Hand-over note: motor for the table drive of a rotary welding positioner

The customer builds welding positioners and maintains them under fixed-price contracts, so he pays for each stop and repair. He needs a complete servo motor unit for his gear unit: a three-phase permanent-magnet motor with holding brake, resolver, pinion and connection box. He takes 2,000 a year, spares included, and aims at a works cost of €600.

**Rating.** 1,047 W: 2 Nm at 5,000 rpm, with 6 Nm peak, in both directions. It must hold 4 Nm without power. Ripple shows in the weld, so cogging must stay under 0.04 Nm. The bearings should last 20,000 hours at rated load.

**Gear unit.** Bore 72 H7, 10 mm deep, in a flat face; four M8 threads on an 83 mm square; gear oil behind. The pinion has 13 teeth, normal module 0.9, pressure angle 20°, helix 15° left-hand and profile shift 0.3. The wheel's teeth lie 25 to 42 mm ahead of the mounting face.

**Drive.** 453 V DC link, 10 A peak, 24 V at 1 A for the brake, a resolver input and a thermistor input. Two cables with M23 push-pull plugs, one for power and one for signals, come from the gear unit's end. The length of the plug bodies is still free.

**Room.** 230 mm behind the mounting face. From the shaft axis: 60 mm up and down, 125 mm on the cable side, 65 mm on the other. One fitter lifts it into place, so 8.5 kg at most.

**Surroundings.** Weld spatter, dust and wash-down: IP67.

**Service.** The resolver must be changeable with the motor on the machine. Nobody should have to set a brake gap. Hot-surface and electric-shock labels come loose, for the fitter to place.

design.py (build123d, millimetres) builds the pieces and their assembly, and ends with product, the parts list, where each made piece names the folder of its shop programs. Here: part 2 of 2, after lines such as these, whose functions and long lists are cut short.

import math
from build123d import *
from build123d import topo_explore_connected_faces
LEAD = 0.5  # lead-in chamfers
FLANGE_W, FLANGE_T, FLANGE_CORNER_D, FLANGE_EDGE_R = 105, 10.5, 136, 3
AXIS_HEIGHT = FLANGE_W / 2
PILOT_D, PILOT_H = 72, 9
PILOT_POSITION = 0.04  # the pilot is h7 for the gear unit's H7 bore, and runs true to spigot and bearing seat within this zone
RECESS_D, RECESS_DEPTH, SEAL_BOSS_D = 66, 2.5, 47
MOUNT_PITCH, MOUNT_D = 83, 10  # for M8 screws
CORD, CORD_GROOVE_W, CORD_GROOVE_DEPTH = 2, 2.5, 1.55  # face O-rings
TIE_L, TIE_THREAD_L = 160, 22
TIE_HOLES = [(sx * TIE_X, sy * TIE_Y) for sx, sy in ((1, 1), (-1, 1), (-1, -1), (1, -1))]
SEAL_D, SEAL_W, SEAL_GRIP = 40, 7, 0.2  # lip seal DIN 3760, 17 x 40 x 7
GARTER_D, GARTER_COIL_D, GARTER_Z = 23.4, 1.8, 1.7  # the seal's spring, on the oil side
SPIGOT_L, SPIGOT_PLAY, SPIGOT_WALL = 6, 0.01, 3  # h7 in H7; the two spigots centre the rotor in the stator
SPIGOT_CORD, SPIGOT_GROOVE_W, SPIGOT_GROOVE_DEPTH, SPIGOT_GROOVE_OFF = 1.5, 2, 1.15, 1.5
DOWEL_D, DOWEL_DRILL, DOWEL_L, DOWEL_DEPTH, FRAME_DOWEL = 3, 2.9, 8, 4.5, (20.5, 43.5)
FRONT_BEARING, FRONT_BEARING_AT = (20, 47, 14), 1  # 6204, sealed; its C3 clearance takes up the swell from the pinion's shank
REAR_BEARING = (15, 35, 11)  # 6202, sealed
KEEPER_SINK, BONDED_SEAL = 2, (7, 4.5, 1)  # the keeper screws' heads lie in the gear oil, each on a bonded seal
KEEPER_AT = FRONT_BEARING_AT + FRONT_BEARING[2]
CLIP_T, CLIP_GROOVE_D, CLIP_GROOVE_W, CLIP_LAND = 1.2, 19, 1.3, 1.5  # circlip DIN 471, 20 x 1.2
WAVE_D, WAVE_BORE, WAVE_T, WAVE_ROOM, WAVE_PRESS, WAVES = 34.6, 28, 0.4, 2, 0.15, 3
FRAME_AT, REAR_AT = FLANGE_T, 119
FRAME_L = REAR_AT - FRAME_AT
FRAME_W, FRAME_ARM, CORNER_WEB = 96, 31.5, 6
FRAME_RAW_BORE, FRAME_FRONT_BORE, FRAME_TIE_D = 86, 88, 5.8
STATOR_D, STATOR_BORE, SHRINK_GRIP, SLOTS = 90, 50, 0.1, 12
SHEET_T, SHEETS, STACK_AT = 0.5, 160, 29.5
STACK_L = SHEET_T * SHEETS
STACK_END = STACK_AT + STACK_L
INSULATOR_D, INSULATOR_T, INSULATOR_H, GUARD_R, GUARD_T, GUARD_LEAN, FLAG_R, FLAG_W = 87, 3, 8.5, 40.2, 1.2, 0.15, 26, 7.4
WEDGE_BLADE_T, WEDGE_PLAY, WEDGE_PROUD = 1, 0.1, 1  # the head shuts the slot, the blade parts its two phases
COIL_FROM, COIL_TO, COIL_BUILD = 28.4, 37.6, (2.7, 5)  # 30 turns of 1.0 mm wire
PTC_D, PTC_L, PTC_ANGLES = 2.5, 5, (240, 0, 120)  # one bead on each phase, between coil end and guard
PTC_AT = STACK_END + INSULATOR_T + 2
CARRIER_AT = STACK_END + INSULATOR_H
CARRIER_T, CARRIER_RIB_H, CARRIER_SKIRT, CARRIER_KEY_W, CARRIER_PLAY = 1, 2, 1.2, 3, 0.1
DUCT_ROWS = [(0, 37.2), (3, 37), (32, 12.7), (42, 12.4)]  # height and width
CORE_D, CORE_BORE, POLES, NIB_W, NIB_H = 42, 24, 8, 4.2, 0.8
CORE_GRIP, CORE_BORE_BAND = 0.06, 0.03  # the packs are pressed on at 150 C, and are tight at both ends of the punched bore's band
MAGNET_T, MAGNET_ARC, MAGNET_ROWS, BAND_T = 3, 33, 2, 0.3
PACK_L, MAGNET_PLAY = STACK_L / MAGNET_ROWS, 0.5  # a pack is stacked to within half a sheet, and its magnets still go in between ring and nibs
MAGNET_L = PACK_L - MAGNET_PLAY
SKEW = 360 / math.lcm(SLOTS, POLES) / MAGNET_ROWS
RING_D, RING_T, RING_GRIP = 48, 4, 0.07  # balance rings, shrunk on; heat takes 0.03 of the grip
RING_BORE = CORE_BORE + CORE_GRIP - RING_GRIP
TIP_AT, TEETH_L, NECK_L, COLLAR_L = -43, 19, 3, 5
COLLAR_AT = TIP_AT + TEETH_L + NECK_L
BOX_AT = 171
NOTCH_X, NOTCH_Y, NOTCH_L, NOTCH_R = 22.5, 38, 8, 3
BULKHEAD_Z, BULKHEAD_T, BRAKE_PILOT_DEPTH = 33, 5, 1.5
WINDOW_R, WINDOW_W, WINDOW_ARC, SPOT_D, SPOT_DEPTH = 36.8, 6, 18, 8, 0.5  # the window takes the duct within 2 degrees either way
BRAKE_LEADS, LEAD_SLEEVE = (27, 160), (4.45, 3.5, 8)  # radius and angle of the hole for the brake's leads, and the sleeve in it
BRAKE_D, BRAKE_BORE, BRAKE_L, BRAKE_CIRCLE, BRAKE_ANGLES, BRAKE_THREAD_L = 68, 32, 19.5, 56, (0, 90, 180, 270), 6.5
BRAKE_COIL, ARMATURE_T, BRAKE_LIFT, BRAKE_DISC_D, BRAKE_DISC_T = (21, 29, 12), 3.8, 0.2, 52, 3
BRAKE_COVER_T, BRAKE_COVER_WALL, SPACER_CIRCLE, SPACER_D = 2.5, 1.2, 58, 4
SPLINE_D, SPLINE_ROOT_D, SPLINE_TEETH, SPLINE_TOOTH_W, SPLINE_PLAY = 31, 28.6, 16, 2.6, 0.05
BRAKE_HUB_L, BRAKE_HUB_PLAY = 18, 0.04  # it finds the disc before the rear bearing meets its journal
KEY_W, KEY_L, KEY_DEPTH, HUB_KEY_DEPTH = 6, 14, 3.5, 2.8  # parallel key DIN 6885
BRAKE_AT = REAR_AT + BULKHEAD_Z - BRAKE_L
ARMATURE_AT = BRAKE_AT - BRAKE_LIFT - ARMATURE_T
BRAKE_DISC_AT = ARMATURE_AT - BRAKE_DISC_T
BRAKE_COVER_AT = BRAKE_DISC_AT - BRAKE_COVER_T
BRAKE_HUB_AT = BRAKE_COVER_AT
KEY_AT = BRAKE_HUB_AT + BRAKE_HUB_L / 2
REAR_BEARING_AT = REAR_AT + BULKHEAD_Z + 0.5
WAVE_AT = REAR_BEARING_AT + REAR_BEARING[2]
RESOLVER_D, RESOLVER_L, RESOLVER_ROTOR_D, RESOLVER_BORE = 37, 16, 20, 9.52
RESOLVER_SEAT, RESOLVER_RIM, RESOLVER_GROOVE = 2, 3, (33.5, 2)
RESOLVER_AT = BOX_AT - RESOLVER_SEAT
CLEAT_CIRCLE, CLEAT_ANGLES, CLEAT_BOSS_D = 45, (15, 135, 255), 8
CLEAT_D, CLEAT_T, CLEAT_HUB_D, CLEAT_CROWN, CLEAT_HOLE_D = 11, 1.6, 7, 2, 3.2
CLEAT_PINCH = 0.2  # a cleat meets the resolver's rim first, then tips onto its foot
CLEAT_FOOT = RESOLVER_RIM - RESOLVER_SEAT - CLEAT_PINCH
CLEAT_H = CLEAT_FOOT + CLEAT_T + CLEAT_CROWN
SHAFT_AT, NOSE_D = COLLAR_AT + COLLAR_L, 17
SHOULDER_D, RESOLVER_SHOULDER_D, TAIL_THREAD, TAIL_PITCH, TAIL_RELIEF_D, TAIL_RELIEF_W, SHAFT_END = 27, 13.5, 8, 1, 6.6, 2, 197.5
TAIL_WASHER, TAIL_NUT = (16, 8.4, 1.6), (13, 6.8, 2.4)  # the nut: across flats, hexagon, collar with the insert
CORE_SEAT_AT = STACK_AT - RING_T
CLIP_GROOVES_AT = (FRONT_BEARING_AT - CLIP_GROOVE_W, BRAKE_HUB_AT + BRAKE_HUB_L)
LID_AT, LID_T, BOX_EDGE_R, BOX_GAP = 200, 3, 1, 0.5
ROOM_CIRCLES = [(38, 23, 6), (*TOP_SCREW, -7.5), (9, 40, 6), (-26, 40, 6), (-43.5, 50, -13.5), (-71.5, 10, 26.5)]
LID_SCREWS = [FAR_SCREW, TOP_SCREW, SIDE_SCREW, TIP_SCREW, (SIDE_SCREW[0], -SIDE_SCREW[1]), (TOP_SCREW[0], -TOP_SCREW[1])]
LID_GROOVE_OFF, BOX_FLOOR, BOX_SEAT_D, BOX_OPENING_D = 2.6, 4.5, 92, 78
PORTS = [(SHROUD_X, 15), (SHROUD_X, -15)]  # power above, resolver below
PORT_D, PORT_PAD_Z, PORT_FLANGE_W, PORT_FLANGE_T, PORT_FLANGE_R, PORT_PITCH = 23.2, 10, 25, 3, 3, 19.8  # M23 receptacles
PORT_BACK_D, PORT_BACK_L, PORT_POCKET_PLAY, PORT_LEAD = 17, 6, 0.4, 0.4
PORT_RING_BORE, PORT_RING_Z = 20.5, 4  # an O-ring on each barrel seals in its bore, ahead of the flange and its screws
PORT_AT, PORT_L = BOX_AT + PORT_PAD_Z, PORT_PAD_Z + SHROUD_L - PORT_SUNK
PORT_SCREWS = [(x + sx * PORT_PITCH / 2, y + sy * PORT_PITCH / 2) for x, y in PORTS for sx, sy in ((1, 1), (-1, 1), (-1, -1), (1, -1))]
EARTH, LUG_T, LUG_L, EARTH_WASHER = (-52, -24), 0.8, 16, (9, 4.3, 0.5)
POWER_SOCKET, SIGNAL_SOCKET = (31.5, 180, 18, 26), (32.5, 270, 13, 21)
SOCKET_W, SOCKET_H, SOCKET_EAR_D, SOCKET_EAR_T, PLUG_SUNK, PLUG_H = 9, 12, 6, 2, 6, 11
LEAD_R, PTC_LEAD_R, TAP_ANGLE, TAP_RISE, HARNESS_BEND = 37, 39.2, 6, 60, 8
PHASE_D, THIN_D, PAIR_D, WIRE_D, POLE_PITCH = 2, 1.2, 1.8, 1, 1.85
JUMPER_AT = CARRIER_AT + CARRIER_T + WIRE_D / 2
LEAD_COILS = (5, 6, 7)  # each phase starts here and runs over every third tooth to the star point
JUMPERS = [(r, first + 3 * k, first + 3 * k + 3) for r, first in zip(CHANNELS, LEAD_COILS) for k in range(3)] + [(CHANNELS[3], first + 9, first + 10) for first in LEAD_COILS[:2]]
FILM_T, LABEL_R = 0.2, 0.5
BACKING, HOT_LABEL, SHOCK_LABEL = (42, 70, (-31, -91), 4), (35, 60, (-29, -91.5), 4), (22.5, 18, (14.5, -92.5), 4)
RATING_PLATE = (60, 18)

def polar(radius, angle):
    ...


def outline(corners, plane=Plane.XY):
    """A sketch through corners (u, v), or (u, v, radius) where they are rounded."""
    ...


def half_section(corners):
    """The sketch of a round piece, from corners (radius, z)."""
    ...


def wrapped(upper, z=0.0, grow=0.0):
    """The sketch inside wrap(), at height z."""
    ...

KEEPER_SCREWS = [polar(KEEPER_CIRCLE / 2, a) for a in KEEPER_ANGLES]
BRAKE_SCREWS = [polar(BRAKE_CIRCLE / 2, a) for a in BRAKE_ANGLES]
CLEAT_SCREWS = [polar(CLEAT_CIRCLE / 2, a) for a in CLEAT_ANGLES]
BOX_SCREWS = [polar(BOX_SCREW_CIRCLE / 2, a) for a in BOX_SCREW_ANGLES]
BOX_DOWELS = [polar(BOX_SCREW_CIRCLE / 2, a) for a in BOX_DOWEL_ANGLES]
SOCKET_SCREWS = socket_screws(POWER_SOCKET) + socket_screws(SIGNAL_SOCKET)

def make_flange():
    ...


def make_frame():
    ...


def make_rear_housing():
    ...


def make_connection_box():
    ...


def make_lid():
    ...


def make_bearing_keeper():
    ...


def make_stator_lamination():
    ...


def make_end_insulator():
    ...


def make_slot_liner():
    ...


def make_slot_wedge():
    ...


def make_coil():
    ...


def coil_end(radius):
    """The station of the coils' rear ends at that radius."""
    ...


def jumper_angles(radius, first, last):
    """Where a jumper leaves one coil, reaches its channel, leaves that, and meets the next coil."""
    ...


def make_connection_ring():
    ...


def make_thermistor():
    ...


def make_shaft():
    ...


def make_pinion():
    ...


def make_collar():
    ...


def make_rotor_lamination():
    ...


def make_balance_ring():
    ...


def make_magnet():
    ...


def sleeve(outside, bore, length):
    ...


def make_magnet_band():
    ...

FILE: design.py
def make_resolver_cleat():
    hole, hub, rim, top = CLEAT_HOLE_D / 2, CLEAT_HUB_D / 2, CLEAT_D / 2, CLEAT_FOOT + CLEAT_T
    with BuildPart() as cleat:
        revolve(half_section([(hole, 0), (hub, 0), (hub, CLEAT_FOOT), (rim, CLEAT_FOOT), (rim, top), (hub, top), (hub, CLEAT_H), (hole, CLEAT_H)]), Axis.Z)
    return cleat.part


def film(width, height):
    with BuildPart() as label:
        with BuildSketch():
            RectangleRounded(width, height, LABEL_R)
        extrude(amount=FILM_T)
    return label.part


def make_rating_plate():
    return film(*RATING_PLATE)


def make_label_backing():
    return film(*BACKING[:2])


def make_heat_label():
    return film(*HOT_LABEL[:2])


def make_shock_label():
    return film(*SHOCK_LABEL[:2])


# ---------------------------------------------------------------- bought units

def make_brake_magnet():
    inner, outer, deep = BRAKE_COIL
    r = BRAKE_D / 2 - 0.02
    with BuildPart() as body:
        revolve(half_section([(BRAKE_BORE / 2, 0), (inner, 0), (inner, deep), (outer, deep), (outer, 0), (r, 0), (r, BRAKE_L - LEAD), (r - LEAD, BRAKE_L), (BRAKE_BORE / 2, BRAKE_L)]), Axis.Z)
        with Locations(*[(*p, BRAKE_L) for p in BRAKE_SCREWS]):
            Hole(4 / 2, BRAKE_THREAD_L)
    return body.part


def make_brake_coil():
    inner, outer, deep = BRAKE_COIL
    with BuildPart() as coil:
        revolve(half_section([(inner, 1), (outer, 1), (outer, deep), (inner, deep)]), Axis.Z)
    return coil.part


def make_brake_cover():
    r, depth = BRAKE_D / 2 - 0.1, BRAKE_AT - BRAKE_COVER_AT
    with BuildPart() as cover:
        revolve(half_section([(BRAKE_BORE / 2 + 1, 0), (r - LEAD, 0), (r, LEAD), (r, depth), (r - BRAKE_COVER_WALL, depth), (r - BRAKE_COVER_WALL, BRAKE_COVER_T), (BRAKE_BORE / 2 + 1, BRAKE_COVER_T)]), Axis.Z)
        with BuildSketch():
            with PolarLocations(SPACER_CIRCLE / 2, 3, 90):
                Circle(SPACER_D / 2)
        extrude(amount=depth)
    return cover.part


def make_brake_armature():
    with BuildPart() as armature:
        add(sleeve(BRAKE_D - 2 * BRAKE_COVER_WALL - 1, BRAKE_BORE + 1, ARMATURE_T))
        with PolarLocations(SPACER_CIRCLE / 2, 3, 90):
            Hole(SPACER_D / 2 + 0.03)
    return armature.part


def spline(play=0.0):
    """The outline that the brake's hub and disc share."""
    with BuildSketch() as teeth:
        with PolarLocations(SPLINE_ROOT_D / 2, SPLINE_TEETH):
            Rectangle(SPLINE_D - SPLINE_ROOT_D + 4 * play, SPLINE_TOOTH_W + play)
        Circle(SPLINE_ROOT_D / 2 + 2 * play)
    return teeth.sketch


def make_brake_disc():
    with BuildPart() as disc:
        with BuildSketch():
            Circle(BRAKE_DISC_D / 2)
            add(spline(SPLINE_PLAY), mode=Mode.SUBTRACT)
        extrude(amount=BRAKE_DISC_T)
    return disc.part


def make_brake_hub():
    bore, root, out = (FRONT_BEARING[0] + BRAKE_HUB_PLAY) / 2, SPLINE_ROOT_D / 2, SPLINE_D - SPLINE_ROOT_D
    with BuildPart() as hub:
        extrude(spline(), BRAKE_HUB_L)
        revolve(half_section([(bore + LEAD, 0), (root + out, 0), (root + out, BRAKE_HUB_L - out - LEAD), (root - LEAD, BRAKE_HUB_L), (bore, BRAKE_HUB_L), (bore, LEAD)]), Axis.Z, mode=Mode.INTERSECT)
        with BuildSketch():
            Rectangle(KEY_W + 0.03, bore + HUB_KEY_DEPTH, align=(Align.CENTER, Align.MIN))
        extrude(amount=BRAKE_HUB_L, mode=Mode.SUBTRACT)
    return hub.part


def make_resolver_case():
    r, bore, (groove_d, groove_w) = RESOLVER_D / 2 - 0.015, RESOLVER_ROTOR_D / 2 + 0.3, RESOLVER_GROOVE
    with BuildPart() as case:
        revolve(half_section([(bore, 0), (r - 0.3, 0), (r, 0.3), (r, RESOLVER_RIM), (groove_d / 2, RESOLVER_RIM), (groove_d / 2, RESOLVER_RIM + groove_w), (r, RESOLVER_RIM + groove_w),
                              (r, RESOLVER_L - LEAD), (r - LEAD, RESOLVER_L), (bore, RESOLVER_L)]), Axis.Z)
    return case.part


def make_resolver_rotor():
    return sleeve(RESOLVER_ROTOR_D, RESOLVER_BORE, RESOLVER_L)


def make_inner_ring(bore, outside, width):
    return sleeve(bore + 0.32 * (outside - bore), bore, width)


def make_outer_ring(bore, outside, width):
    with BuildPart() as ring:
        add(sleeve(outside, bore + 0.32 * (outside - bore) + 0.5, width))
        chamfer(ring.edges().filter_by(GeomType.CIRCLE).group_by(SortBy.RADIUS)[-1], 0.3)
    return ring.part


def make_lip_seal():
    """Its open side and the steep flank of its lip face the oil, at z = 0."""
    r, lip, bed = (SEAL_D + SEAL_GRIP) / 2, NOSE_D / 2, (GARTER_D - GARTER_COIL_D) / 2 + 0.1
    with BuildPart() as seal:
        revolve(half_section([(r, 0), (r, SEAL_W), (lip + 1.2, SEAL_W), (lip + 1.2, 4.2), (lip - 0.1, 1.8), (lip - 0.1, 1.5), (lip + 1, 0.3), (bed + 0.5, 0.3), (bed + 0.5, 0.7), (bed, 0.9),
                              (bed, 2.4), (bed + 0.6, 3), (bed + 0.6, 5), (r - 4.5, 5), (r - 4.5, 1), (r - 2.5, 1), (r - 2.5, 0)]), Axis.Z)
    return seal.part


def make_o_ring(bore, cord):
    with BuildPart() as ring:
        Torus((bore + cord) / 2, cord / 2)
    return ring.part


def make_lid_o_ring():
    path = wrapped(ROOM_CIRCLES, 0, LID_GROOVE_OFF).wire()
    with BuildPart() as ring:
        with BuildSketch(Plane(path @ 0, z_dir=path % 0)):
            Circle(CORD / 2)
        sweep(path=path)
    return ring.part


def make_circlip():
    with BuildPart() as clip:
        with BuildSketch():
            with Locations((0, -0.5)):
                Circle(CLIP_GROOVE_D / 2 + 2.1)
            with Locations((0, CLIP_GROOVE_D / 2 + 1.5)):
                RectangleRounded(9, 4.6, 1.5)
            Circle(CLIP_GROOVE_D / 2, mode=Mode.SUBTRACT)
            Rectangle(1.6, CLIP_GROOVE_D, align=(Align.CENTER, Align.MIN), mode=Mode.SUBTRACT)
            with Locations(*[(x, CLIP_GROOVE_D / 2 + 1.8) for x in (-2.6, 2.6)]):
                Circle(1, mode=Mode.SUBTRACT)
        extrude(amount=CLIP_T)
    return clip.part


def make_wave_spring():
    swing = (WAVE_ROOM - WAVE_T) / 2
    rims = [Edge.make_spline([(*polar(d / 2, a), swing + (swing + WAVE_PRESS) * math.cos(math.radians(WAVES * a))) for a in range(0, 360, 15)], periodic=True) for d in (WAVE_BORE, WAVE_D)]
    with BuildPart() as spring:
        add(Solid.extrude(Face.make_surface_from_curves(*rims), (0, 0, WAVE_T)))
    return spring.part


def make_key():
    with BuildPart() as key:
        with BuildSketch(Plane.XZ):
            SlotOverall(KEY_L, KEY_W, rotation=90)
        extrude(amount=-KEY_W)
    return key.part


def make_receptacle(pins, pin_d):
    with BuildPart() as receptacle:
        with BuildSketch():
            RectangleRounded(PORT_FLANGE_W, PORT_FLANGE_W, PORT_FLANGE_R)
            with GridLocations(PORT_PITCH, PORT_PITCH, 2, 2):
                Circle(2.7 / 2, mode=Mode.SUBTRACT)
        extrude(amount=PORT_FLANGE_T)
        revolve(half_section([(0, -PORT_L + 12), (9.5, -PORT_L + 12), (9.5, -PORT_L), (11, -PORT_L), (11.5, -PORT_L + LEAD), (11.5, 0), (PORT_BACK_D / 2, 0), (PORT_BACK_D / 2, PORT_BACK_L), (0, PORT_BACK_L)]), Axis.Z)
        with BuildSketch(Plane.XY.offset(12 - PORT_L)):
            with PolarLocations(5.5, pins):
                Circle(pin_d / 2)
            with Locations((0, 9.2)):
                Rectangle(2, 2)
        extrude(amount=-9)
        with BuildSketch(Plane.XY.offset(-PORT_RING_Z)):
            Circle(PORT_D / 2)
            Circle(PORT_D / 2 - SPIGOT_GROOVE_DEPTH, mode=Mode.SUBTRACT)
        extrude(amount=SPIGOT_GROOVE_W / 2, both=True, mode=Mode.SUBTRACT)
    return receptacle.part


def plug_nose(length, play):
    """The keyed outline that a plug and its socket share."""
    x, y = SOCKET_W / 2 - 1 - play, length / 2 - 1 - play
    return outline([(-x, -y), (x, -y), (x, y - 2), (x - 2, y), (-x, y)])


def make_socket(socket):
    _, _, length, pitch = socket
    with BuildPart() as body:
        with BuildSketch():
            SlotCenterToCenter(pitch, SOCKET_EAR_D, rotation=90)
            with GridLocations(0, pitch, 1, 2):
                Circle(3.2 / 2, mode=Mode.SUBTRACT)
        extrude(amount=SOCKET_EAR_T)
        Box(SOCKET_W, length, SOCKET_H, align=(Align.CENTER, Align.CENTER, Align.MIN))
        extrude(plug_nose(length, 0).moved(Pos(Z=SOCKET_H)), -PLUG_SUNK, mode=Mode.SUBTRACT)
    return body.part


def make_plug(socket):
    length = socket[2]
    with BuildPart() as plug:
        extrude(plug_nose(length, 0.05), -PLUG_SUNK)
        Box(SOCKET_W, length, PLUG_H - PLUG_SUNK, align=(Align.CENTER, Align.CENTER, Align.MIN))
    return plug.part


def make_earth_lug():
    with BuildPart() as lug:
        with BuildSketch():
            Circle(4)
            Rectangle(4, LUG_L / 2, align=(Align.CENTER, Align.MAX))
            Circle(4.3 / 2, mode=Mode.SUBTRACT)
        extrude(amount=LUG_T)
        with BuildSketch(Plane.XZ.offset(LUG_L / 2 - 1)):
            with Locations((0, 1.9)):
                Circle(2)
        extrude(amount=LUG_L / 2 + 1)
    return lug.part


def make_screw(d, length, head_d, head_h, crown_d, crown_h, key=None):
    """A screw with a hexagon socket, or a cross recess if it has no key size."""
    with BuildPart() as screw:
        revolve(half_section([(0, -length), (0.38 * d, -length), (d / 2, 0.12 * d - length), (d / 2, 0), (head_d / 2, 0), (head_d / 2, head_h - crown_h, crown_h * 0.6), (crown_d / 2, head_h), (0, head_h)]), Axis.Z)
        with BuildSketch(Plane.XY.offset(head_h)):
            if key:
                RegularPolygon(key / 2, 6, major_radius=False)
            else:
                Rectangle(0.9 * d, 0.2 * d)
                Rectangle(0.2 * d, 0.9 * d)
        extrude(amount=-0.55 * head_h, mode=Mode.SUBTRACT)
    return screw.part


def make_cap_screw(d, length):
    head_d, key = {2.5: (4.5, 2), 3: (5.5, 2.5), 4: (7, 3), 5: (8.5, 4)}[d]
    return make_screw(d, length, head_d, d, 0.9 * head_d, 0.1 * d, key)


def make_dowel(d, length):
    with BuildPart() as pin:
        Cylinder(d / 2, length, align=(Align.CENTER, Align.CENTER, Align.MIN))
        chamfer(pin.edges().filter_by(GeomType.CIRCLE), d / 10)
    return pin.part


def make_tail_nut():
    flats, height, collar = TAIL_NUT
    with BuildPart() as nut:
        with BuildSketch():
            RegularPolygon(flats / 2, 6, major_radius=False)
        extrude(amount=height)
        with BuildSketch(Plane.XY.offset(height)):
            Circle(flats / 2 - 0.4)
        extrude(amount=collar, taper=20)
        Hole(TAIL_THREAD / 2)
    return nut.part


# ---------------------------------------------------------------- assembly

def at(station, place=(0, 0), turn=0, flip=False):
    """Where a piece stands: its origin at that station and place in the cross-section, turned about the shaft, or facing the pinion."""
    return Location(Plane.YZ.offset(station).shift_origin((station, 0, AXIS_HEIGHT))) * Location((*place, 0), turn) * Rotation(180 * flip, 0, 0)


def on_floor(label, height=0.0):
    return Location((*label[2], height), label[3])


def through(station, place, along=0.0, across=(0, 0)):
    """A point of a cable, and its heading along the shaft and in the cross-section."""
    return ["stator", [station, place[0], AXIS_HEIGHT + place[1]], list(Vector(along, across[0], across[1]).normalized())]


def cable(d, colour, points):
    return {"d": d, "finish": colour if colour == "copper" else f"{colour} plastic", "through": points}


def round_axis(station, radius, start, end):
    """Points of a wire that runs round the shaft from one angle to another."""
    steps = max(round(abs(end - start) / 15), 1)
    return [through(station, polar(radius, t), 0, polar(1, t + math.copysign(90, end - start))) for t in (start + (end - start) * k / steps for k in range(steps + 1))]


def jumper(radius, first, last):
    """The wire from the end of one coil, along its channel in the connection ring, to the next."""
    start, up, down, end = jumper_angles(radius, first, last)
    foot, slope = coil_end(radius), math.tan(math.radians(TAP_RISE))
    return cable(WIRE_D, "copper", [through(foot, polar(radius, start), slope, polar(1, start + 90)), *round_axis(JUMPER_AT, radius, up, down), through(foot, polar(radius, end), -slope, polar(1, end + 90))])


def up_duct(angle, y):
    """A lead from that angle at the duct's mouth to its place in the neck, and on into the power socket."""
    goal, (_, mouth, neck, tip) = 180 - math.degrees(math.asin(y / LEAD_R)), (CARRIER_AT + z for z, _ in DUCT_ROWS)
    middle, sideways = (angle + goal) / 2, 1.5 * LEAD_R * math.radians(goal - angle)
    return [through((mouth + neck) / 2, polar(LEAD_R, middle), neck - mouth, polar(sideways, middle + 90)), through(neck, polar(LEAD_R, goal), 1), through(tip, polar(LEAD_R, goal), 1),
            through(BOX_AT, (-POWER_SOCKET[0] - 2, y), 1)]


def harness(start, end):
    """From a plug, under the lid, to the back of a receptacle."""
    plug, port, run = BOX_AT + SOCKET_H + PLUG_H - PLUG_SUNK, PORT_AT + PORT_BACK_L, (Vector(end) - Vector(start)).normalized()
    return [through(plug, start, 1), *[through(plug + HARNESS_BEND, tuple(p), 0, tuple(run)) for p in (Vector(start) + run * HARNESS_BEND, Vector(end) - run * HARNESS_BEND)], through(port, end, -1)]


def wiring():
    (port_x, power_y), (_, signal_y), cables = *PORTS, []
    pins, sensor, brake = ({colour: k * POLE_PITCH for colour, k in poles.items()} for poles in ({"brown": 2, "black": 0, "grey": -2}, {"white": -1, "orange": 1}, {"red": 3, "blue": 3.75}))
    cables += [jumper(*ends) for ends in JUMPERS]
    for (colour, y), first, side in zip(pins.items(), LEAD_COILS, (1, 0, -1)):
        angle = first * 360 / SLOTS + side * TAP_ANGLE
        cables.append(cable(PHASE_D, colour, [through(coil_end(LEAD_R), polar(LEAD_R, angle), 1), *up_duct(angle, y)]))
    # the three beads in series, wired inside the guard
    bead = math.degrees(PTC_L / 2 / PTC_LEAD_R)
    cables += [cable(THIN_D, "white", round_axis(PTC_AT, PTC_LEAD_R, angle + bead, angle + 360 / len(PTC_ANGLES) - bead)) for angle in PTC_ANGLES[:2]]
    for (colour, y), angle, side in zip(sensor.items(), PTC_ANGLES[::2], (1, -1)):
        gap = POWER_SOCKET[1] + side * 180 / SLOTS
        cables.append(cable(THIN_D, colour, [*round_axis(PTC_AT, PTC_LEAD_R, angle - side * bead, gap + side * TAP_ANGLE),
                                             through(CARRIER_AT + CARRIER_T, polar(LEAD_R + 1.1, gap - side), 1), *up_duct(gap - side, y)]))
    for k, (colour, pole) in enumerate(brake.items()):
        x, y = polar(*BRAKE_LEADS)
        hole, side = REAR_AT + BULKHEAD_Z, (k - 0.5) * (THIN_D + 0.1)
        cables.append(cable(THIN_D, colour, [through(hole, (x, y + side), 1), through(hole + LEAD_SLEEVE[2], (x, y + side), 1), through(BOX_AT, (2 - POWER_SOCKET[0], pole), 1)]))
    for colour, y in {**pins, **sensor, **brake}.items():
        cables.append(cable(PHASE_D if colour in pins else THIN_D, colour, harness((-POWER_SOCKET[0], y), (port_x, power_y + y))))
    lug, pin = (EARTH[0], EARTH[1] + LUG_L), (port_x, power_y - 6.5)
    rise = (lug[0] - 4, lug[1] + 9)
    cables.append(cable(PHASE_D, "green", [through(BOX_AT + PORT_PAD_Z + 1.9, lug, 0, (0, 1)), through(BOX_AT + PORT_PAD_Z + 8, rise, 1, (-0.9, 0.8)), *harness(rise, pin)[2:]]))
    for k, colour in enumerate(("red", "yellow", "blue")):
        station, socket_y, off = BOX_AT + SOCKET_H - 1 - k * PAIR_D, -SIGNAL_SOCKET[0], (k - 1) * 2.2
        cables.append(cable(PAIR_D, colour, [through(station, polar(RESOLVER_D / 2, 315), 0, (1, -1)), through(station, (RESOLVER_D / 2 - 1.5, socket_y + 9.5), 0, (0, -1)),
                                             through(station, (SIGNAL_SOCKET[2] / 2, socket_y), 0, (-1, 0))]))
        cables.append(cable(PAIR_D, colour, harness((0, socket_y + off), (port_x, signal_y + off))))
    return cables


def copies(piece, count):
    return [f"{piece}-{k + 1}" for k in range(count)]


def put(names, side, travel):
    """A step of assembly along the shaft: from the pinion's side (-1) or from the lid's (1)."""
    return {"put": [names] if isinstance(names, str) else names, "from": [side, 0, 0], "travel": travel}


def put_across(name, angle, travel):
    return {"put": [name], "from": [0, *polar(1, angle)], "travel": travel}


if __name__ == "__main__":
    stator_sheet, rotor_sheet, insulator, liner, coil, magnet = make_stator_lamination(), make_rotor_lamination(), make_end_insulator(), make_slot_liner(), make_coil(), make_magnet()
    ring, clip, dowel, cleat, port_ring = make_balance_ring(), make_circlip(), make_dowel(DOWEL_D, DOWEL_L), make_resolver_cleat(), make_o_ring(PORT_RING_BORE, SPIGOT_CORD)
    tie_screw, m4_screw, m3_screw, port_screw = make_cap_screw(5, TIE_L), make_cap_screw(4, 12), make_cap_screw(3, 8), make_cap_screw(2.5, 8)
    keeper_screw, lid_screw = make_screw(4, 25, 7.6, 2.2, 3.6, 1.5, 2.5), make_screw(5, 12, 9.5, 3.7, 5.7, 1.7)
    wedge, bead, bonded_seal, cleat_screw, brake_screw = make_slot_wedge(), make_thermistor(), sleeve(*BONDED_SEAL), make_cap_screw(3, 10), make_cap_screw(4, 10)
    pack = SHEETS // MAGNET_ROWS
    magnet_places = [(row, k * 360 / POLES + (0.5 - row) * SKEW) for row in range(MAGNET_ROWS) for k in range(POLES)]
    keeper_seat = RECESS_DEPTH + KEEPER_SINK - PILOT_H
    spigot_ring = SPIGOT_GROOVE_OFF + SPIGOT_GROOVE_W / 2
    spigot_lands = (spigot_ring - SPIGOT_GROOVE_W, spigot_ring + SPIGOT_GROOVE_W)

    assembly = Compound(children=[
        at(FRAME_AT) * make_frame(),  # Frame-1
        at(0) * make_flange(),  # Flange-1
        at(REAR_AT) * make_rear_housing(),  # Rear housing-1
        at(BOX_AT) * make_connection_box(),  # Connection box-1
        at(LID_AT) * make_lid(),  # Lid-1
        at(KEEPER_AT) * make_bearing_keeper(),  # Bearing keeper-1
        *[at(STACK_AT + k * SHEET_T) * stator_sheet for k in range(SHEETS)],  # Stator lamination
        at(STACK_AT, flip=True) * insulator,  # End insulator-1
        at(STACK_END) * insulator,  # End insulator-2
        *[at(STACK_AT - INSULATOR_T, turn=(k + 0.5) * 360 / SLOTS) * liner for k in range(SLOTS)],  # Slot liner
        *[at(STACK_AT + STACK_L / 2, turn=k * 360 / SLOTS) * coil for k in range(SLOTS)],  # Coil
        *[at(STACK_AT - INSULATOR_T - WEDGE_PROUD, turn=(k + 0.5) * 360 / SLOTS) * wedge for k in range(SLOTS)],  # Slot wedge
        *[at(PTC_AT, polar(COIL_TO + PTC_D / 2, angle), angle) * bead for angle in PTC_ANGLES],  # Thermistor
        at(CARRIER_AT) * make_connection_ring(),  # Connection ring-1
        at(SHAFT_AT) * make_shaft(),  # Shaft-1
        at(TIP_AT) * make_pinion(),  # Pinion-1
        at(COLLAR_AT) * make_collar(),  # Collar-1
        *[(at(STACK_AT + k * SHEET_T) if k < pack else at(STACK_AT + (k + 1) * SHEET_T, turn=180, flip=True)) * rotor_sheet for k in range(SHEETS)],  # Rotor lamination
        *[at(station) * ring for station in (CORE_SEAT_AT, STACK_END)],  # Balance ring
        *[at(STACK_AT + row * PACK_L + MAGNET_PLAY / 2, turn=angle) * magnet for row, angle in magnet_places],  # Magnet
        at(STACK_AT) * make_magnet_band(),  # Magnet band-1
        at(FRONT_BEARING_AT) * make_inner_ring(*FRONT_BEARING),  # Front inner ring-1
        at(FRONT_BEARING_AT) * make_outer_ring(*FRONT_BEARING),  # Front outer ring-1
        at(REAR_BEARING_AT) * make_inner_ring(*REAR_BEARING),  # Rear inner ring-1
        at(REAR_BEARING_AT) * make_outer_ring(*REAR_BEARING),  # Rear outer ring-1
        *[at(station) * clip for station in (FRONT_BEARING_AT - CLIP_T, CLIP_GROOVES_AT[1])],  # Circlip
        at(WAVE_AT) * make_wave_spring(),  # Wave spring-1
        at(-PILOT_H) * make_lip_seal(),  # Lip seal-1
        at(GARTER_Z - PILOT_H) * make_o_ring(GARTER_D - GARTER_COIL_D, GARTER_COIL_D),  # Seal garter-1
        at(KEY_AT, (0, FRONT_BEARING[0] / 2 - KEY_DEPTH)) * make_key(),  # Key-1
        at(BRAKE_HUB_AT) * make_brake_hub(),  # Brake hub-1
        at(BRAKE_COVER_AT) * make_brake_cover(),  # Brake cover-1
        at(BRAKE_DISC_AT) * make_brake_disc(),  # Brake disc-1
        at(ARMATURE_AT) * make_brake_armature(),  # Brake armature-1
        at(BRAKE_AT) * make_brake_magnet(),  # Brake magnet-1
        at(BRAKE_AT) * make_brake_coil(),  # Brake coil-1
        at(RESOLVER_AT) * make_resolver_case(),  # Resolver case-1
        at(RESOLVER_AT) * make_resolver_rotor(),  # Resolver rotor-1
        at(RESOLVER_AT + RESOLVER_L) * sleeve(*TAIL_WASHER),  # Tail washer-1
        at(RESOLVER_AT + RESOLVER_L + TAIL_WASHER[2]) * make_tail_nut(),  # Tail nut-1
        *[at(BOX_AT + CLEAT_PINCH, p) * cleat for p in CLEAT_SCREWS],  # Resolver cleat
        *[at(BOX_AT + CLEAT_PINCH + CLEAT_H, p) * cleat_screw for p in CLEAT_SCREWS],  # Cleat screw
        at(REAR_AT + BULKHEAD_Z, polar(*BRAKE_LEADS)) * sleeve(*LEAD_SLEEVE),  # Lead sleeve-1
        at(BOX_AT, polar(*POWER_SOCKET[:2]), POWER_SOCKET[1]) * make_socket(POWER_SOCKET),  # Power socket-1
        at(BOX_AT, polar(*SIGNAL_SOCKET[:2]), SIGNAL_SOCKET[1]) * make_socket(SIGNAL_SOCKET),  # Signal socket-1
        at(BOX_AT + SOCKET_H, polar(*POWER_SOCKET[:2]), POWER_SOCKET[1]) * make_plug(POWER_SOCKET),  # Power plug-1
        at(BOX_AT + SOCKET_H, polar(*SIGNAL_SOCKET[:2]), SIGNAL_SOCKET[1]) * make_plug(SIGNAL_SOCKET),  # Signal plug-1
        *[at(BOX_AT + SOCKET_EAR_T, p) * m3_screw for p in SOCKET_SCREWS],  # Socket screw
        *[at(PORT_AT - PORT_RING_Z, p) * port_ring for p in PORTS],  # Receptacle O-ring
        at(PORT_AT, PORTS[0]) * make_receptacle(8, 2),  # Power receptacle-1
        at(PORT_AT, PORTS[1]) * make_receptacle(12, 1),  # Signal receptacle-1
        *[at(PORT_AT + PORT_FLANGE_T, p) * port_screw for p in PORT_SCREWS],  # Receptacle screw
        at(BOX_AT + PORT_PAD_Z, EARTH, 180) * make_earth_lug(),  # Earth lug-1
        at(BOX_AT + PORT_PAD_Z + LUG_T, EARTH) * sleeve(*EARTH_WASHER),  # Earth washer-1
        at(BOX_AT + PORT_PAD_Z + LUG_T + EARTH_WASHER[2], EARTH) * make_cap_screw(4, 6),  # Earth screw-1
        *[at(keeper_seat, p, flip=True) * bonded_seal for p in KEEPER_SCREWS],  # Bonded seal

        *[at(keeper_seat - BONDED_SEAL[2], p, flip=True) * keeper_screw for p in KEEPER_SCREWS],  # Keeper screw
        *[at(BOX_AT - NOTCH_L, p) * tie_screw for p in TIE_HOLES],  # Tie screw
        *[at(REAR_AT + BULKHEAD_Z + BULKHEAD_T, p) * brake_screw for p in BRAKE_SCREWS],  # Brake screw
        *[at(BOX_AT + BOX_FLOOR - SPOT_DEPTH, p) * m4_screw for p in BOX_SCREWS],  # Box screw
        *[at(LID_AT + LID_T, p) * lid_screw for p in LID_SCREWS],  # Lid screw
        *[at(station - DOWEL_L / 2, p) * dowel for station, p in ((FRAME_AT, FRAME_DOWEL), (REAR_AT, FRAME_DOWEL), *[(BOX_AT, p) for p in BOX_DOWELS])],  # Dowel
        at(CORD_GROOVE_DEPTH - CORD / 2) * make_o_ring(80, CORD),  # Pilot O-ring-1
        at(FRAME_AT + spigot_ring) * make_o_ring(85, SPIGOT_CORD),  # Front O-ring-1
        at(REAR_AT - spigot_ring) * make_o_ring(87, SPIGOT_CORD),  # Rear O-ring-1
        at(BOX_AT - CORD_GROOVE_DEPTH / 2) * make_o_ring(82, CORD),  # Box O-ring-1
        at(LID_AT - CORD_GROOVE_DEPTH / 2) * make_lid_o_ring(),  # Lid O-ring-1
        Location((FRAME_AT + FRAME_L / 2, FRAME_W / 2, AXIS_HEIGHT), (-90, 0, 0)) * make_rating_plate(),  # Rating plate-1
        on_floor(BACKING) * make_label_backing(),  # Label backing-1
        on_floor(HOT_LABEL, FILM_T) * make_heat_label(),  # Heat label-1
        on_floor(SHOCK_LABEL) * make_shock_label(),  # Shock label-1
    ])

    ORANGE = "#ea6420 paint"  # sprayed on the assembled motor, so joint faces stay bare and carry the earth; listed piece by piece
    CAST = "aluminium A356"
    BRAKE = "spring-applied holding brake 24 V 14 W, 4.5 Nm, 68 x 29, splined hub with bore 20"
    SEAL = "rotary shaft seal DIN 3760 17 x 40 x 7 FKM"
    RESOLVER = "brushless resolver size 15, 7 V 10 kHz"
    stator_sheets, rotor_sheets = copies("Stator lamination", SHEETS), copies("Rotor lamination", SHEETS)
    coils, liners, magnets = copies("Coil", SLOTS), copies("Slot liner", SLOTS), copies("Magnet", MAGNET_ROWS * POLES)
    wedges, beads = copies("Slot wedge", SLOTS), copies("Thermistor", len(PTC_ANGLES))
    on_axis = lambda station: [station, 0, AXIS_HEIGHT]

    product = {
        "name": "Servo motor unit for a rotary positioner",
        "yearly": 2000,
        "part_of": "rotary positioner gear unit",
        "beside": ["Label backing-1", "Heat label-1", "Shock label-1"],
        "pieces": {
            "Frame": {"folder": "frame", "material": "aluminium 6063-T6", "finish": ORANGE},
            "Flange": {"folder": "flange", "material": CAST, "finish": "aluminium"},
            "Rear housing": {"folder": "rear_housing", "material": CAST, "finish": ORANGE},
            "Connection box": {"folder": "connection_box", "material": CAST, "finish": ORANGE},
            "Lid": {"folder": "lid", "material": "aluminium 5052-H32", "finish": ORANGE},
            "Bearing keeper": {"folder": "bearing_keeper", "material": "mild steel S235", "finish": "zinc steel"},
            "Stator lamination": {"folder": "stator_lamination", "material": "electrical steel M400-50A", "finish": "steel"},
            "End insulator": {"folder": "end_insulator", "material": "PA6-GF30 V0", "finish": "#3f7f3a plastic"},
            "Slot liner": {"folder": "slot_liner", "material": "PET", "finish": "#efe8d0 plastic"},
            "Slot wedge": {"folder": "slot_wedge", "material": "PBT-GF30 V0", "finish": "#d8cfa8 plastic"},
            "Connection ring": {"folder": "connection_ring", "material": "PA6-GF30 V0", "finish": "#3f7f3a plastic"},
            "Shaft": {"folder": "shaft", "material": "alloy steel 42CrMo4", "finish": "#8a7550 steel"},
            "Pinion": {"folder": "pinion", "material": "case-hardening steel 16MnCr5", "finish": "#5a5248 steel"},
            "Collar": {"folder": "collar", "material": "steel C45", "finish": "#a89a80 steel"},
            "Rotor lamination": {"folder": "rotor_lamination", "material": "electrical steel M400-50A", "finish": "steel"},
            "Balance ring": {"folder": "balance_ring", "material": "aluminium 6061-T6", "finish": "aluminium"},  # each rotor gets its own balancing holes here
            "Resolver cleat": {"folder": "resolver_cleat", "material": "free-cutting steel 11SMnPb30", "finish": "zinc steel"},
            "Rating plate": {"folder": "rating_plate", "material": "PET", "finish": "#c8c8c8 plastic"},
            "Label backing": {"folder": "label_backing", "material": "PET", "finish": "#eeeeea plastic"},
            "Heat label": {"folder": "heat_label", "material": "PET", "finish": "#e6e6ee plastic"},
            "Shock label": {"folder": "shock_label", "material": "PET", "finish": "#f0d200 plastic"},
            "Coil": {"bought": "enamelled copper wire 1.0 mm class H, 30 turns", "material": "copper", "finish": "copper", "grams": 42},
            "Thermistor": {"bought": "PTC thermistor 150 C, one bead of a triple sensor DIN 44082", "finish": "blue plastic", "grams": 0.08},
            "Magnet": {"bought": f"NdFeB arc magnet N38UH, {MAGNET_T} x {MAGNET_L}", "finish": "nickel", "grams": 11.55},
            "Magnet band": {"bought": "glass-fibre banding tape 0.3 mm with epoxy", "finish": "#c9b877 plastic", "grams": 7},
            "Front inner ring": {"bought": "BEARING 6204"},
            "Front outer ring": {"bought": "BEARING 6204"},
            "Rear inner ring": {"bought": "BEARING 6202"},
            "Rear outer ring": {"bought": "BEARING 6202"},
            "Circlip": {"bought": "circlip DIN 471 20 x 1.2", "material": "spring steel", "finish": "blackened steel", "flexible": True, "grams": 1.4},
            "Wave spring": {"bought": "wave spring washer for a 35 mm bearing seat, free height 3.5", "material": "spring steel", "finish": "steel", "flexible": True, "grams": 1},
            "Lip seal": {"bought": SEAL, "material": "rubber FKM", "finish": "#7a564a rubber", "grams": 11.5},
            "Seal garter": {"bought": SEAL, "finish": "stainless steel", "grams": 0.5},
            "Key": {"bought": "parallel key DIN 6885 A 6 x 6 x 14", "material": "steel C45", "finish": "steel", "grams": 3.6},
            "Brake hub": {"bought": BRAKE, "finish": "steel", "grams": 51},
            "Brake disc": {"bought": BRAKE, "finish": "#5a4a3a plastic", "grams": 18},
            "Brake cover": {"bought": BRAKE, "finish": "zinc steel", "grams": 68},
            "Brake armature": {"bought": BRAKE, "finish": "blackened steel", "grams": 71},
            "Brake magnet": {"bought": BRAKE, "finish": "zinc steel", "grams": 312,
                             "threads": [{"male": False, "d": 4, "pitch": 0.7, "from": [*p, BRAKE_L], "to": [*p, BRAKE_L - BRAKE_THREAD_L]} for p in BRAKE_SCREWS]},
            "Brake coil": {"bought": BRAKE, "finish": "copper", "grams": 80},
            "Resolver case": {"bought": RESOLVER, "finish": "stainless steel", "grams": 60},
            "Resolver rotor": {"bought": RESOLVER, "finish": "steel", "grams": 22},
            "Tail washer": {"bought": "ISO7089 M8"},
            "Tail nut": {"bought": "ISO10511 M8x1"},
            "Power socket": {"bought": "keyed crimp socket, 8 poles, 600 V 9 A, with mounting ears", "finish": "white plastic", "material": "PA6", "grams": 5},
            "Signal socket": {"bought": "keyed crimp socket, 6 poles, 50 V 1 A, with mounting ears", "finish": "black plastic", "material": "PA6", "grams": 3},
            "Power plug": {"bought": "keyed, latching crimp plug, 8 poles, 600 V 9 A", "finish": "white plastic", "material": "PA6", "grams": 4},
            "Signal plug": {"bought": "keyed, latching crimp plug, 6 poles, 50 V 1 A", "finish": "black plastic", "material": "PA6", "grams": 2},
            "Receptacle O-ring": {"bought": f"ORING {PORT_RING_BORE}x{SPIGOT_CORD}"},
            # The shroud leaves no room for fingers, so the cables take long push-pull plugs, 26 across: the release sleeve is 45 long
            # and goes 12 over the barrel, which leaves 19 of it outside the rim to pull on.
            "Power receptacle": {"bought": "M23 push-pull power receptacle for plugs with a 45 mm release sleeve, rear-mounted, 8 poles, 630 V 20 A, IP67", "finish": "nickel", "grams": 46},
            "Signal receptacle": {"bought": "M23 push-pull signal receptacle for plugs with a 45 mm release sleeve, rear-mounted, 12 poles, 160 V 7 A, IP67", "finish": "nickel", "grams": 41},
            "Earth lug": {"bought": "crimp ring terminal M4, 1.5 mm2", "material": "copper", "finish": "tin", "grams": 1},
            "Earth washer": {"bought": "DIN137 M4"},
            "Lead sleeve": {"bought": "silicone-glass sleeving, bore 3.5, wall 0.5", "material": "silicone", "finish": "#a8452e rubber", "grams": 0.06},
            "Bonded seal": {"bought": "bonded seal 4.5 x 7 x 1, steel ring with an FKM lip", "finish": "zinc steel", "grams": 0.15},
            "Cleat screw": {"bought": "ISO4762 M3x10"},
            "Socket screw": {"bought": "ISO4762 M3x8"},
            "Receptacle screw": {"bought": "ISO4762 M2.5x8"},
            "Earth screw": {"bought": "ISO4762 M4x6"},
            "Keeper screw": {"bought": "ISO7380 M4x25", "finish": "#6b3c22 paint"},
            "Tie screw": {"bought": "motor through-bolt M5 x 160, class 8.8, socket head", "material": "bolt steel 23MnB4", "finish": ORANGE, "grams": 26,
                          "threads": [{"male": True, "d": 5, "pitch": 0.8, "from": [0, 0, TIE_THREAD_L - TIE_L], "to": [0, 0, -TIE_L]}]},
            "Brake screw": {"bought": "ISO4762 M4x10"},
            "Box screw": {"bought": "ISO4762 M4x12"},
            "Lid screw": {"bought": "ISO7045 M5x12", "finish": ORANGE},
            "Dowel": {"bought": "ISO2338 3x8"},
            "Pilot O-ring": {"bought": "ORING 80x2"},
            "Front O-ring": {"bought": "ORING 85x1.5"},
            "Rear O-ring": {"bought": "ORING 87x1.5"},
            "Box O-ring": {"bought": "ORING 82x2"},
            "Lid O-ring": {"bought": "NBR O-ring 130 x 2, laid in its groove", "material": "rubber NBR", "finish": "black rubber", "grams": 1.6},
        },
        "bodies": {
            "stator": ["Frame-1"],
            "rotor": ["Shaft-1", "Pinion-1", "Collar-1", *rotor_sheets, *copies("Balance ring", 2), *magnets, "Magnet band-1", "Front inner ring-1", "Rear inner ring-1",
                      *copies("Circlip", 2), "Key-1", "Brake hub-1", "Brake disc-1", "Resolver rotor-1", "Tail washer-1", "Tail nut-1"],
            "armature": ["Brake armature-1"],
        },
        "joins": [
            *[[a, b, "glue"] for sheets in (stator_sheets, rotor_sheets) for a, b in zip(sheets, sheets[1:])],  # bonding varnish
            *[[sheet, "Frame-1", "press"] for sheet in stator_sheets[1:]], [stator_sheets[0], "Frame-1", "glue"],
            *[[sheet, "Shaft-1", "press"] for sheet in rotor_sheets],
            *[[name, end, "tie"] for name in coils for end in copies("End insulator", 2)],
            *[[a, b, "glue"] for others in (coils, wedges) for a, b in zip(liners, others)], ["Connection ring-1", "End insulator-2", "glue"],  # impregnating varnish
            ["End insulator-1", stator_sheets[0], "glue"], ["End insulator-2", stator_sheets[-1], "glue"],
            *[[name, coils[angle * SLOTS // 360], "glue"] for name, angle in zip(beads, PTC_ANGLES)],
            *[[name, rotor_sheets[(2 * (k // POLES) + 1) * SHEETS // (2 * MAGNET_ROWS)], "glue"] for k, name in enumerate(magnets)],
            ["Magnet band-1", magnets[0], "glue"],
            *[[name, "Shaft-1", "press"] for name in ("Pinion-1", "Balance ring-1", "Balance ring-2", "Front inner ring-1", "Rear inner ring-1")],
            ["Collar-1", "Pinion-1", "press"], ["Lip seal-1", "Flange-1", "press"],
            ["Pilot O-ring-1", "Flange-1", "press"],  # grease and its spring against the groove's outer wall keep it there until the flange is bolted on
            ["Dowel-1", "Frame-1", "press"], ["Dowel-2", "Frame-1", "press"], ["Dowel-3", "Rear housing-1", "press"], ["Dowel-4", "Rear housing-1", "press"],
            ["Lead sleeve-1", "Rear housing-1", "glue"], ["Rating plate-1", "Frame-1", "glue"], ["Heat label-1", "Label backing-1", "glue"],
        ],
        "joints": [
            {"name": "shaft", "type": "hinge", "on": "stator", "moves": "rotor", "at": on_axis(0), "axis": [1, 0, 0], "after": {"brake": BRAKE_LIFT}},
            # Without power the springs press the armature on the disc, and the disc on the cover; 24 V draws the armature back to the poles.
            {"name": "brake", "type": "slide", "on": "stator", "moves": "armature", "at": on_axis(ARMATURE_AT), "axis": [1, 0, 0], "range": [0, BRAKE_LIFT],
             "holds_by": ["Brake armature-1", "Brake disc-1"]},
        ],
        "drives": [{"joint": "shaft", "by": ["Coil-1", "Magnet-1"], "rated": 2, "peak": 6, "speed": 30000, "brake": True}],
        # Supply, all from the drive in the robot controller:
        #   three-phase PWM from a 453 V DC link, 2.6 A rated and 7.8 A peak at 0.78 Nm/A: power receptacle - power plug and socket - coils, in star
        #   24 V DC, 0.6 A, from the brake output, which the stop circuit cuts together with the drive: power receptacle - power plug and socket - brake coil
        #   thermistor input, 2 mA: power receptacle - power plug and socket - three thermistors in series, one a phase
        #   resolver excitation 7 V, 50 mA, with sine and cosine back: signal receptacle - signal plug and socket - resolver
        #   protective earth: power receptacle - earth lug on the box
        "cables": wiring(),
        # Screws go in with medium thread lock; the tie screws at 2.5 Nm, which leaves them room for the housings' growth when hot.
        "order": [
            {"group": "wound stator", "steps": [
                {"put": stator_sheets[:1]}, *[put(sheet, 1, 10) for sheet in stator_sheets[1:]],
                put("End insulator-1", -1, 15), put("End insulator-2", 1, 15), put(liners, 1, 100),
                {"put": coils, "in_place": "wound"}, put(wedges, 1, 100), put(beads, 1, 15), put("Connection ring-1", 1, 15)]},
            # The frame is at 180 C; a jig holds it by its dowel and the core by its notch.
            {"group": "framed stator", "steps": [{"put": ["Frame-1"]}, put("Dowel-1", -1, 15), put("Dowel-2", 1, 15), put("@wound stator", 1, 110)]},
            {"group": "pinion", "steps": [{"put": ["Pinion-1"]}, put("Collar-1", 1, 35)]},
            {"group": "end shield", "steps": [{"put": ["Flange-1"]}, put("Front O-ring-1", 1, 15)]},
            *[{"group": name, "steps": [{"put": sheets[:1]}, *[put(sheet, 1, 10) for sheet in sheets[1:]]]} for name, sheets in (("front pack", rotor_sheets[:pack]), ("rear pack", rotor_sheets[pack:]))],
            {"group": "rotor", "steps": [
                {"put": ["Shaft-1"]}, put("Balance ring-1", 1, 180), put("@front pack", 1, 175), put("@rear pack", 1, 135), put("Balance ring-2", 1, 95),
                *[put_across(name, angle, 15) for name, (_, angle) in zip(magnets, magnet_places)], {"put": ["Magnet band-1"], "in_place": "wound"},
                put("Bearing keeper-1", -1, 40), put(["Front inner ring-1", "Front outer ring-1"], -1, 35), put("Circlip-1", -1, 20),
                put("@end shield", -1, 40), put(copies("Bonded seal", 3), -1, 15), put(copies("Keeper screw", 3), -1, 40), put(["Lip seal-1", "Seal garter-1"], -1, 20), put("@pinion", -1, 30)]},
            # The rotor is the base of the work: it stands upright with the pinion's tip on the press's anvil, and the shank's end
            # bears on the floor of its bore, so the shaft is backed by solid steel. The stator is lowered over it on guides.
            {"put": ["@rotor"]}, put("@framed stator", 1, 205),
            put_across("Key-1", 90, 4), put("Brake hub-1", 1, 90), put("Circlip-2", 1, 80),
            # The brake is screwed in on the bench, in view, and shuts in the bearing and its spring.
            {"group": "rear end", "steps": [
                {"put": ["Rear housing-1"]}, put("Rear O-ring-1", -1, 15), put(["Dowel-3", "Dowel-4"], 1, 15), put("Lead sleeve-1", 1, 25),
                put("Wave spring-1", -1, 55), put(["Rear inner ring-1", "Rear outer ring-1"], -1, 55),
                put(["Brake magnet-1", "Brake coil-1", "Brake armature-1", "Brake disc-1", "Brake cover-1"], -1, 45), put(copies("Brake screw", 4), 1, 40)]},
            # The shaft is turned until the hub enters the disc. A sleeve through the resolver's seat then presses the inner ring home
            # against the anvil, with no force on either bearing's balls, and the duct brings the leads through their window.
            put("@rear end", 1, 90), put(copies("Tie screw", 4), 1, 175),
            put(["Resolver case-1", "Resolver rotor-1"], 1, 35), put("Tail washer-1", 1, 15), put("Tail nut-1", 1, 15),
            *[put_across(name, angle, 5) for name, angle in zip(copies("Resolver cleat", 3), CLEAT_ANGLES)], put(copies("Cleat screw", 3), 1, 30),
            put(["Power socket-1", "Signal socket-1"], 1, 25), put(copies("Socket screw", 4), 1, 30), put("Box O-ring-1", 1, 30),
            *[{"group": f"{name} port", "steps": [{"put": [f"{name} receptacle-1"]}, put(o_ring, -1, 35)]} for name, o_ring in zip(("Power", "Signal"), copies("Receptacle O-ring", 2))],
            {"group": "box", "steps": [
                {"put": ["Connection box-1"]}, put("@Power port", 1, 55), put("@Signal port", 1, 55),
                put(copies("Receptacle screw", 8), 1, 30), put("Earth lug-1", 1, 25), put("Earth washer-1", 1, 25), put("Earth screw-1", 1, 30)]},
            put("@box", 1, 60), put(copies("Box screw", 4), 1, 40), put(["Power plug-1", "Signal plug-1"], 1, 30),
            put("Lid O-ring-1", 1, 10), put("Lid-1", 1, 20), put(copies("Lid screw", len(LID_SCREWS)), 1, 20),
            put("Pilot O-ring-1", -1, 50), put_across("Rating plate-1", 0, 15),
            put_across("Label backing-1", 90, 10), put_across("Heat label-1", 90, 10), put_across("Shock label-1", 90, 10),
        ],
        # The spigots and their bores centre the rotor, and the pilot sets the pinion's mesh; the rotor packs have no play on the shaft,
        # and the balance rings keep their grip when the rotor is hot.
        "tolerances": {
            "Frame": {"features": [{"at": [d / 2, 0, z], "size": "H7"} for d, z in ((FRAME_FRONT_BORE, spigot_ring), (STATOR_D, FRAME_L - spigot_ring))]},
            "Flange": {"features": [{"at": [(FRAME_FRONT_BORE - SPIGOT_PLAY) / 2, 0, FLANGE_T + z], "size": "h7"} for z in spigot_lands]
                       + [{"at": [PILOT_D / 2, 0, -PILOT_H / 2], "size": "h7", "position": PILOT_POSITION}]},
            "Rear housing": {"features": [{"at": [(STATOR_D - SPIGOT_PLAY) / 2, 0, -z], "size": "h7"} for z in spigot_lands]},
            "Rotor lamination": {"features": [{"at": [CORE_BORE / 2, 0, SHEET_T / 2], "size": [-CORE_BORE_BAND, CORE_BORE_BAND]}]},
            "Balance ring": {"features": [{"at": [RING_BORE / 2, 0, RING_T / 2], "size": "H7"}]},
        },
        "show": [
            {"move": {"brake": BRAKE_LIFT}, "seconds": 0.4}, {"move": {"shaft": 720}, "seconds": 2.5}, {"move": {"shaft": 540}, "seconds": 1},
            {"move": {"shaft": 0}, "seconds": 1.8}, {"move": {"brake": 0}, "seconds": 0.4},
        ],
        "spec": {
            "size": [253, None, 105], "grams": 7600, "watts": 1047, "ip": 67, "mates": [["Flange-1", f"holes {MOUNT_PITCH}"]],
            "loads": [{"joint": "shaft", "newton_metres": 6}, {"on": "Pinion-1", "newtons": 1060, "way": [0, 0, -1], "at": on_axis(TIP_AT + TEETH_L / 2)}],
        },
    }
